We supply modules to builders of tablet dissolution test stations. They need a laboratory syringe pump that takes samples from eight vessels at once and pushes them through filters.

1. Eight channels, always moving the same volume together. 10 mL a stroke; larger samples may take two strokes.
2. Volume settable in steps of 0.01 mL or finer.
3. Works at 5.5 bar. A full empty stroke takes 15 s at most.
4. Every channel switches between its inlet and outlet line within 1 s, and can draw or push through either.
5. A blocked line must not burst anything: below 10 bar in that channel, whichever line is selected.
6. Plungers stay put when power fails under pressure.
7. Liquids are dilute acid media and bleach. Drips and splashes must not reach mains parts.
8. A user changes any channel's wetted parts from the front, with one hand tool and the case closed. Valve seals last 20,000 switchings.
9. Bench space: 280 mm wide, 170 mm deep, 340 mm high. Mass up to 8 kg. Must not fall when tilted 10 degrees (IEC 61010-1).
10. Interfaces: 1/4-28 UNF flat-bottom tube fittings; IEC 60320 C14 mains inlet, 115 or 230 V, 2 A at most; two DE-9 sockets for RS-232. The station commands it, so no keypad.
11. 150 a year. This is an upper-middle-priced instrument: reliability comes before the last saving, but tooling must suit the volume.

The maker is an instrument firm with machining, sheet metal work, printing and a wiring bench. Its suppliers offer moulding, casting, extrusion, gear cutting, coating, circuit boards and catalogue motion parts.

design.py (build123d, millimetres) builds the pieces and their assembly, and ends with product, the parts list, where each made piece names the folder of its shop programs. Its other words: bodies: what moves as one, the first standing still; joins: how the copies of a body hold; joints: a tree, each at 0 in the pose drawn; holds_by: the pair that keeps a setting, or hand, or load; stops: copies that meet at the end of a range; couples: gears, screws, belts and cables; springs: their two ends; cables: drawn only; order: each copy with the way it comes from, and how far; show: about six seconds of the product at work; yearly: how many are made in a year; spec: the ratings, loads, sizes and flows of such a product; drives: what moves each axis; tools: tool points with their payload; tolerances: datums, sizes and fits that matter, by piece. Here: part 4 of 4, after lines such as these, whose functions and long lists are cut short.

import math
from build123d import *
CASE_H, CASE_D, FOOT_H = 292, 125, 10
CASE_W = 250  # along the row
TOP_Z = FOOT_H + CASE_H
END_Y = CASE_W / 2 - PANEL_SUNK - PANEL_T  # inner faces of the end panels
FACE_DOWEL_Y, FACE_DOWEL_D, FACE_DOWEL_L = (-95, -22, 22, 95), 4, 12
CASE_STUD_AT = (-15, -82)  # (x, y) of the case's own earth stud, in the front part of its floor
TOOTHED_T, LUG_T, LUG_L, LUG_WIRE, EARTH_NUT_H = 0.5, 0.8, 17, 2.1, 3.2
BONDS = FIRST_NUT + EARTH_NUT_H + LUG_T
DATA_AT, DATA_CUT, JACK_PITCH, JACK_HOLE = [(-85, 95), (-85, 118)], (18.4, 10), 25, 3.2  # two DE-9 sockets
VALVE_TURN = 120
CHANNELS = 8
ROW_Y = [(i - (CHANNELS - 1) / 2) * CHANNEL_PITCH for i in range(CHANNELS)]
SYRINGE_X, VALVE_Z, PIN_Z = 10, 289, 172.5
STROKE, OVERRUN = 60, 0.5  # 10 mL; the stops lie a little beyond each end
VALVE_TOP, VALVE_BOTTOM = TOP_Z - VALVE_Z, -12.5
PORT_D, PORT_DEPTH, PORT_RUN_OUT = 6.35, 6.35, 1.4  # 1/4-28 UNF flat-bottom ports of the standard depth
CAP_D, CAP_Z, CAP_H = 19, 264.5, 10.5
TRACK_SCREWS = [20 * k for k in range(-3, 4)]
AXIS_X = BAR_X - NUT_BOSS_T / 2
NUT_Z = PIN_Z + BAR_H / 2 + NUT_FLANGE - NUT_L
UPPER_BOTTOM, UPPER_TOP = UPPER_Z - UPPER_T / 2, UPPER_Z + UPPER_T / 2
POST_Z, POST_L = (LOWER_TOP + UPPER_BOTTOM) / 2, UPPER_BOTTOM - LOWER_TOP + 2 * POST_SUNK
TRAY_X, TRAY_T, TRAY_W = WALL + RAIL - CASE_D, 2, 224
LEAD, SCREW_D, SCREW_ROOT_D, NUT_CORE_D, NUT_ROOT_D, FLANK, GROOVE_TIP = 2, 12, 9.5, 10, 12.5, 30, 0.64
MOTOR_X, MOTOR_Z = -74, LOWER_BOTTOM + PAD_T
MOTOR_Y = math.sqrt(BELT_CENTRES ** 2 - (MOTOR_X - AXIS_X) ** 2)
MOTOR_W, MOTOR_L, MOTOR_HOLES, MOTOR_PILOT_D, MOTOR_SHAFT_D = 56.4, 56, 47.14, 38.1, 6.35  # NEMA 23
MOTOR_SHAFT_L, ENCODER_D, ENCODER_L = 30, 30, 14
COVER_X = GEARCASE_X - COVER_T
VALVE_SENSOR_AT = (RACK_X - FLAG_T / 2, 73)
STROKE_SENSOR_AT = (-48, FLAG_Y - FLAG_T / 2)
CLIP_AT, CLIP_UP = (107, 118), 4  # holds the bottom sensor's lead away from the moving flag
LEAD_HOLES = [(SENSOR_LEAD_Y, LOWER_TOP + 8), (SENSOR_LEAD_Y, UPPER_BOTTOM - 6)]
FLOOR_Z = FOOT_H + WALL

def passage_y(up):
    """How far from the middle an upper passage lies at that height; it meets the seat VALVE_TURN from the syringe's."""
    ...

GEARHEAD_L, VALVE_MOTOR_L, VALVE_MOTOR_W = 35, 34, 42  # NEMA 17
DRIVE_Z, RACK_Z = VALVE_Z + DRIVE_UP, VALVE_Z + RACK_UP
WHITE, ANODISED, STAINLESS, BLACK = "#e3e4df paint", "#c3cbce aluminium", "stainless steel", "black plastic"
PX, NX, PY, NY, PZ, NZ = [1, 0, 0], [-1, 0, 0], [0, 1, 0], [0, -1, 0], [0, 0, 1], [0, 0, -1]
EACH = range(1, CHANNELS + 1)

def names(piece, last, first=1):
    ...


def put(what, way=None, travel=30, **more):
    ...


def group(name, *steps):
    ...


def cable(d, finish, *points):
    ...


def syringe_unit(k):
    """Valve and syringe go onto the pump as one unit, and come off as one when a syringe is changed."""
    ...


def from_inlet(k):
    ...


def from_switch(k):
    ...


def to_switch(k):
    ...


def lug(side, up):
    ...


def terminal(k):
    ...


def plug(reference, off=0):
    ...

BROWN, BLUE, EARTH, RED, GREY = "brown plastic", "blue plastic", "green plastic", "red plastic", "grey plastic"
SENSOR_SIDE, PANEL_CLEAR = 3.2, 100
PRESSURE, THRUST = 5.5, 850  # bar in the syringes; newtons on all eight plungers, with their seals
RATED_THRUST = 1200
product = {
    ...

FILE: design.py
    # Mains, 115 or 230 V, 2 A: inlet with both fuses - two-pole switch, which cuts both drives - supply.
    # Earth: inlet - stud of the mains panel - supply and stud of the case; frame, back and data panel by their screws, in bare countersinks.
    # Both end panels are wired, and come off, 100 clear of their seats. The mains panel's four service loops lie behind the belt guard, and are too short
    # to reach the belt over it; the data panel's two stand between the board and the splash shield.
    # 24 V, 3.2 A: supply - J1 - both stepper drivers and the 5 V converter.
    # 5 V, 0.5 A: converter U1 - controller U2, serial transceiver U5, the encoder and the three sensors.
    # Plunger motor, 1.5 A rms, 2.2 A peak: driver U3 - J2. Valve motor, 1.3 A rms, 1.8 A peak: driver U4 - J3. No brakes or fan.
    # U2 sets each driver's current and load limit over a serial line and reads its stall output; a stall, or a lag on the plunger motor's encoder J8, stops the stroke.
    # Home sensor J4, valve sensor J5 and bottom sensor J6: inputs of U2. Both data sockets: J7 - U5. No cable moves.
    "cables": [
        cable(2.2, BROWN, *from_inlet(0), ((-49, -66, 58), PZ), ((-49.7, -80, 71), NY), *to_switch(0)),
        cable(2.2, BLUE, *from_inlet(1), ((-42, -64, 58), PZ), ((-42.3, -80, 71), NY), *to_switch(1)),
        cable(2.2, BROWN, *from_switch(2), ((-57, -64, 76), [-0.5, 1, -0.3]), ((-87, -59, 62), [-1, -0.9, -0.2]), ((-96, -88, 74), [0.3, -0.7, 1]), (terminal(0), PZ)),
        cable(2.2, BLUE, *from_switch(3), ((-49, -63, 63), [-0.6, 0.7, -1]), ((-83, -53, 57), [-1, -0.3, 0.4]), ((-95, -75, 79), [0.5, -1, 0.8]), (terminal(1), PZ)),
        cable(2.4, EARTH, *from_inlet(2), ((-27, -67, 29), PX), ((-14, -80, 36), [0, -1, 0.6]), ((-11, -105, 55), [0, -1, 0.4]), (lug(1, TOOTHED_T + LUG_WIRE), NX)),
        cable(2.4, EARTH, (lug(-1, BONDS - LUG_WIRE), NX), ((-92, -106, 49), [-0.5, 0.9, -0.8]), ((-78, -87, 26), [1, -0.1, -0.6]), ((-36, -116, 17), [1, -0.2, 0]),
              ((CASE_STUD_AT[0], CASE_STUD_AT[1] - LUG_L, FLOOR_Z + TOOTHED_T + LUG_WIRE), PY)),
        cable(2.4, EARTH, (lug(-1, BONDS + LUG_WIRE), NX), ((-102, -98, 36), [-0.2, 1, -0.4]), ((-82, -59, 48), [0.7, 0.2, 1]), ((-79, -66, 75), [-0.5, -0.8, 1]), (terminal(2), PZ)),
        cable(1.8, BLACK, (terminal(3), NZ), ((-80, -52, 87), [0.4, 1, 0]), ((-72, -10, 110), [0, 1, 1]), ((-74, 20, 144), [0, 0.5, 1]), (plug("J1", 1.25), NX)),
        cable(1.8, RED, (terminal(4), NZ), ((-83, -44, 91), [0.4, 1, 0]), ((-74, -12, 114), [0, 1, 1]), ((-76, 17, 144), [0, 0.5, 1]), (plug("J1", -1.25), NX)),
        cable(3.6, BLACK, ((MOTOR_X, MOTOR_Y + MOTOR_W / 2 + 3, MOTOR_Z + MOTOR_L - 6), PY), ((-69, 89, 137), [0.4, 0, 1]), ((-62, 74, 150), NY), ((-62, 58, 150), NY), ((-77, 43, 152.5), NX), (plug("J2"), NX)),
        cable(3, GREY, ((MOTOR_X, MOTOR_Y - ENCODER_D / 2, MOTOR_Z + MOTOR_L + ENCODER_L / 2), NY), ((-64, 14, 156), [0.2, 0.1, 0.8]), ((-73, 53, 171), [-0.5, 1, -0.2]), (plug("J8"), NX)),
        cable(3.6, BLACK, ((COVER_X + 6 - GEARHEAD_L - VALVE_MOTOR_L, VALVE_MOTOR_W / 2 + 3, DRIVE_Z), PY), ((-76, 41, 250), [0.5, 0.2, -1]), ((-72, 43, 235), NZ), (plug("J3"), NX)),
        cable(2.4, GREY, ((STROKE_SENSOR_AT[0] - SENSOR_SIDE, *LEAD_HOLES[1]), NX), (plug("J4"), NX)),
        cable(2.4, GREY, ((VALVE_SENSOR_AT[0] - 4, VALVE_SENSOR_AT[1] - SENSOR_SIDE, UPPER_TOP + 7), NY), ((-36, 60, 249), NX), ((-54, 60, 249), NX), ((-68, 66, 233), NZ), (plug("J5"), NX)),
        cable(2.4, GREY, ((STROKE_SENSOR_AT[0] - SENSOR_SIDE, *LEAD_HOLES[0]), NX), ((-82, 96, 89), NX), *(((TRAY_X + TRAY_T + CLIP_UP, CLIP_AT[0], CLIP_AT[1] + dz), PZ) for dz in (-4, 4)),
              ((-88, 106, 141), [1, -0.2, 0.3]), ((-68, 86, 157), NY), ((-80, 70, 153.5), NX), (plug("J6"), NX)),
        cable(3, GREY, ((DATA_AT[1][0], END_Y - 10, DATA_AT[1][1]), NY), ((-72, 92, 139), [0.6, 0.2, 1]), ((-62, 116, 170), [-0.2, 0, 0.9]), ((-68, 103, 183), [-0.2, -0.9, 0]),
              ((-75, 87, 164), [-0.3, 0.2, -1]), (plug("J7", 3.75), NX)),
        cable(3, GREY, ((DATA_AT[0][0], END_Y - 10, DATA_AT[0][1]), NY), ((-67, 88, 115), [0.7, 0.2, 1]), ((-66, 114, 161), [0, -0.2, 1]), ((-67, 95, 175), [-0.1, -0.9, -0.1]),
              ((-74, 82, 163), [-0.6, -0.1, -0.9]), (plug("J7", -3.75), NX)),
    ],
    "order": [
        group("rack", put("Rack-1"), put("Rack flag-1", NX), put(names("Flag screw", 4, 3), NX)),
        group("gear motor", put(["Valve motor-1", "Valve motor shaft-1"]), put("Drive pinion-1", PX)),
        group("gear cover", put("Gear cover-1"), put(names("Shaft bush", 2 * CHANNELS, CHANNELS + 1), PX), put("@gear motor", NX), put(names("Gear head screw", 4), PX)),
        group("valve drive", put("Gear housing-1"), put([*names("Shaft bush", CHANNELS), "Hub bush-1"], NX), put(names("Valve pin", 2 * CHANNELS), PX), put(names("Cover dowel", 2), NX), put("@rack", NX),
              put(names("Valve shaft", CHANNELS), NX, 40), put("@gear cover", NX), put(names("Cover screw", 8), NX)),
        *(group(f"guide {k}", put(f"Guide post-{k}"), put(f"Guide rail-{k}", NX), put(names("Rail screw", k * len(TRACK_SCREWS), (k - 1) * len(TRACK_SCREWS) + 1), NX)) for k in (1, 2)),
        group("head", put("Upper plate-1"), put(names("Leg dowel", 2), PZ), put("Slot sensor-2", NZ), put(names("Sensor screw", 4, 3), NZ), put("Slot sensor-3", PZ), put(names("Sensor screw", 6, 5), PZ),
              put(names("Stop sleeve", 4, 3), NZ), put(names("Stop screw", 4, 3), NZ), put("@guide 1", NZ), put("@guide 2", NZ), put(names("Guide screw", 4, 3), PZ),
              put("@valve drive", PZ), put(names("Leg screw", 4), NZ)),
        group("screw", put("Lead screw-1"), put("Bearing cap-1", NZ, 60), put(["Fixed bearing outer-2", "Fixed bearing inner-2"], NZ, 60), put(["Fixed bearing outer-1", "Fixed bearing inner-1"], NZ, 60),
              put("Bearing housing-1", NZ, 60)),
        group("bar", put("Plunger bar-1"), put(names("Plunger pin", CHANNELS), NX)),
        group("carriage", put("Carriage-1"), put(names("Guide block", 4), PX), put(names("Block screw", 16), NX), put(names("Bar dowel", 2), PX), put("@bar", PX), put(names("Bar screw", 4), PX),
              put("Stroke flag-1", NX), put(names("Flag screw", 2), NX)),
        group("drive", put("Lower plate-1"), put(names("Face dowel", len(FACE_DOWEL_Y)), PX), put("@screw", PZ, 60), put(names("Housing screw", 4), PZ), put("Spacer-1", NZ, 40), put("Screw pulley-1", NZ, 40), put("Lock washer-1", NZ), put("Lock nut-1", NZ),
              put("Pulley set screw-1", PY, 10), put(["Plunger motor-1", "Plunger motor shaft-1"], PZ), put(names("Motor washer", 4), NZ), put(names("Motor screw", 4), NZ), put("Motor pulley-1", NZ),
              put("Pulley set screw-2", PY, 10),  # all set screws take thread lock
              put("Belt-1", in_place="wound"),  # a closed belt: it goes on and comes off with the motor's pulley, and the motor's slots tension it
              put("Slot sensor-1", PZ), put(names("Sensor screw", 2), PZ),
              put(names("Stop sleeve", 2), PZ), put(names("Stop screw", 2), PZ), put("@carriage", PZ, 100),
              put("Drive nut-1", PZ, 85, lead=LEAD, at=[AXIS_X, 0, NUT_Z]), put(names("Nut screw", 2), PZ),  # filled with PTFE grease
              put(["Top bearing outer-1", "Top bearing inner-1"], PZ),  # pressed to its shoulder by the inner ring; the head then slips over the outer
              put("@head", PZ, POST_L + 10), put(names("Guide screw", 2), NZ),  # its rails run down through the blocks
              put("Splash shield-1", NX, 100), put(names("Shield screw", 5, 3), NX), put(names("Shield screw", 2), PZ)),
        group("board", put("Control board-1"), put(["Power header-1", *names("Motor header", 2), *names("Sensor header", 3), "Data header-1", "Encoder header-1"], PX)),
        # The supply's five leads go under its terminal screws here, on the bench, and the cover over them.
        group("electrics", put("Tray-1"), put(names("Standoff", 6), NX), put(["Power supply-1", "Terminal cover-1"], PX), put(names("Supply screw", 2), NX), put("@board", PX), put(names("Board screw", 6), PX),
              put(names("Rear rail", 2), NX), put(names("Tray screw", 4), PX)),
        group("data end", put("Data panel-1"), put(names("Data socket", 2), NY), put(names("Jack screw", 4), PY)),
        put("Case front-1"), put("Earth stud-2", NZ), put("Floor strap-1", PZ), put(names("Floor screw", 3), NZ), put(names("Foot", 2), NZ), put(names("Foot screw", 2), NZ),
        *(put(copy, PZ, 15) for copy in ("Toothed washer-3", "Ring terminal-4", "Earth nut-3")),  # the case's earth lead, while the case is empty
        # With the back off, the drive passes in with 6 or more all round, and is guided home through the opening, onto its dowels.
        put("@drive", path=[[-22, 0, 0], [0, 0, -5], [0, CASE_W, 0]]), put(names("Face screw", 8), PX),
        put("@electrics", NY, CASE_W), put(names("Back screw", 6, 4), NX),
        put(["Power plug-1", *names("Motor plug", 2), *names("Sensor plug", 3), "Data plug-1", "Encoder plug-1"], path=[[10, 0, 0], [0, 110, 0]]),
        put("Lead clip-1", path=[[10, 0, 0], [0, 40, 0]]),
        group("back", put("Case back-1"), put(names("Foot", 4, 3), NZ), put(names("Foot screw", 4, 3), NZ), put("Belt guard-1", PZ), put(names("Guard screw", 2), PZ)),
        put("@back", NX, CASE_D), put(names("Floor screw", 6, 4), NZ), put(names("Back screw", 3), NX),
        # The mains panel takes the free ends of its leads beside the case; the data panel has waited there since J7 was plugged.
        group("drawer", put("Fuse drawer-1"), put(names("Fuse", 2), PY)),
        group("mains end", put("Mains panel-1"), put("Earth stud-1", NY), put(names("Clinch nut", 2), PY),
              *(put(copy, PY) for copy in ("Toothed washer-1", "Ring terminal-1", "Earth nut-1", "Ring terminal-2", "Ring terminal-3", "Toothed washer-2", "Earth nut-2")),
              put("Mains inlet-1", NY, 40), put(names("Inlet screw", 2), NY), put("@drawer", NY), put(["Mains switch-1", "Rocker-1"], NY), put(names("Receptacle", 7), PY)),
        put("@mains end", NY, PANEL_CLEAR), put(names("Panel screw", 4), NY), put("@data end", PY, PANEL_CLEAR), put(names("Panel screw", 8, 5), PY),
        put("Valve seat-1", PX),
        *(step for k in EACH for step in syringe_unit(k)),
        put("Valve retainer-1", PX), put(names("Retainer screw", 4), PX, 40), put(names("Thumb screw", CHANNELS), PX),
        put("Plunger guard-1", PX, 40), put(names("Plunger guard screw", 4), PX),  # the same key as the retainer's screws
    ],
    "show": [
        {"move": {"valves": VALVE_TURN}, "seconds": 0.5},
        {"move": {"plungers": -STROKE}, "seconds": 2.5},
        {"move": {"valves": 0}, "seconds": 0.5},
        {"move": {"plungers": 0}, "seconds": 2.5},
    ],
    "tolerances": {"together": [["Case front", "Lower plate"]]},  # the face dowels' holes
    "spec": {
        "size": [154, CASE_W, TOP_Z],
        "grams": 7200,
        "volts": 115, "watts": 60,  # rated 2 A; the watts are an upper estimate
        "mates": [["Valve body-1", "1/4-28"], ["Plunger motor-1", "NEMA 23"]],
        "work": [{"drive": "plungers", "by": "motor", "out": "plungers", "travel": STROKE, "newtons": THRUST, "rated": RATED_THRUST}],
        "loads": [*({"on": pin, "newtons": THRUST / CHANNELS, "way": NZ, "at": [SYRINGE_X, y, PIN_Z]} for pin, y in zip(names("Plunger pin", CHANNELS), ROW_Y)), {"in": "Barrel-1", "bar": PRESSURE}],
        "flows": [{"of": "water", "bar": PRESSURE, "in": [SYRINGE_X, y, CAP_Z + CAP_H], "out": [SYRINGE_X, y + side * passage_y(VALVE_TOP - PORT_DEPTH - 1), TOP_Z - PORT_DEPTH - 1], "bore": 1,
                   "open": {"valves": turn}, "shut": {"valves": VALVE_TURN - turn}} for y in ROW_Y[:1] for side, turn in ((-1, 0), (1, VALVE_TURN))],
    },
}
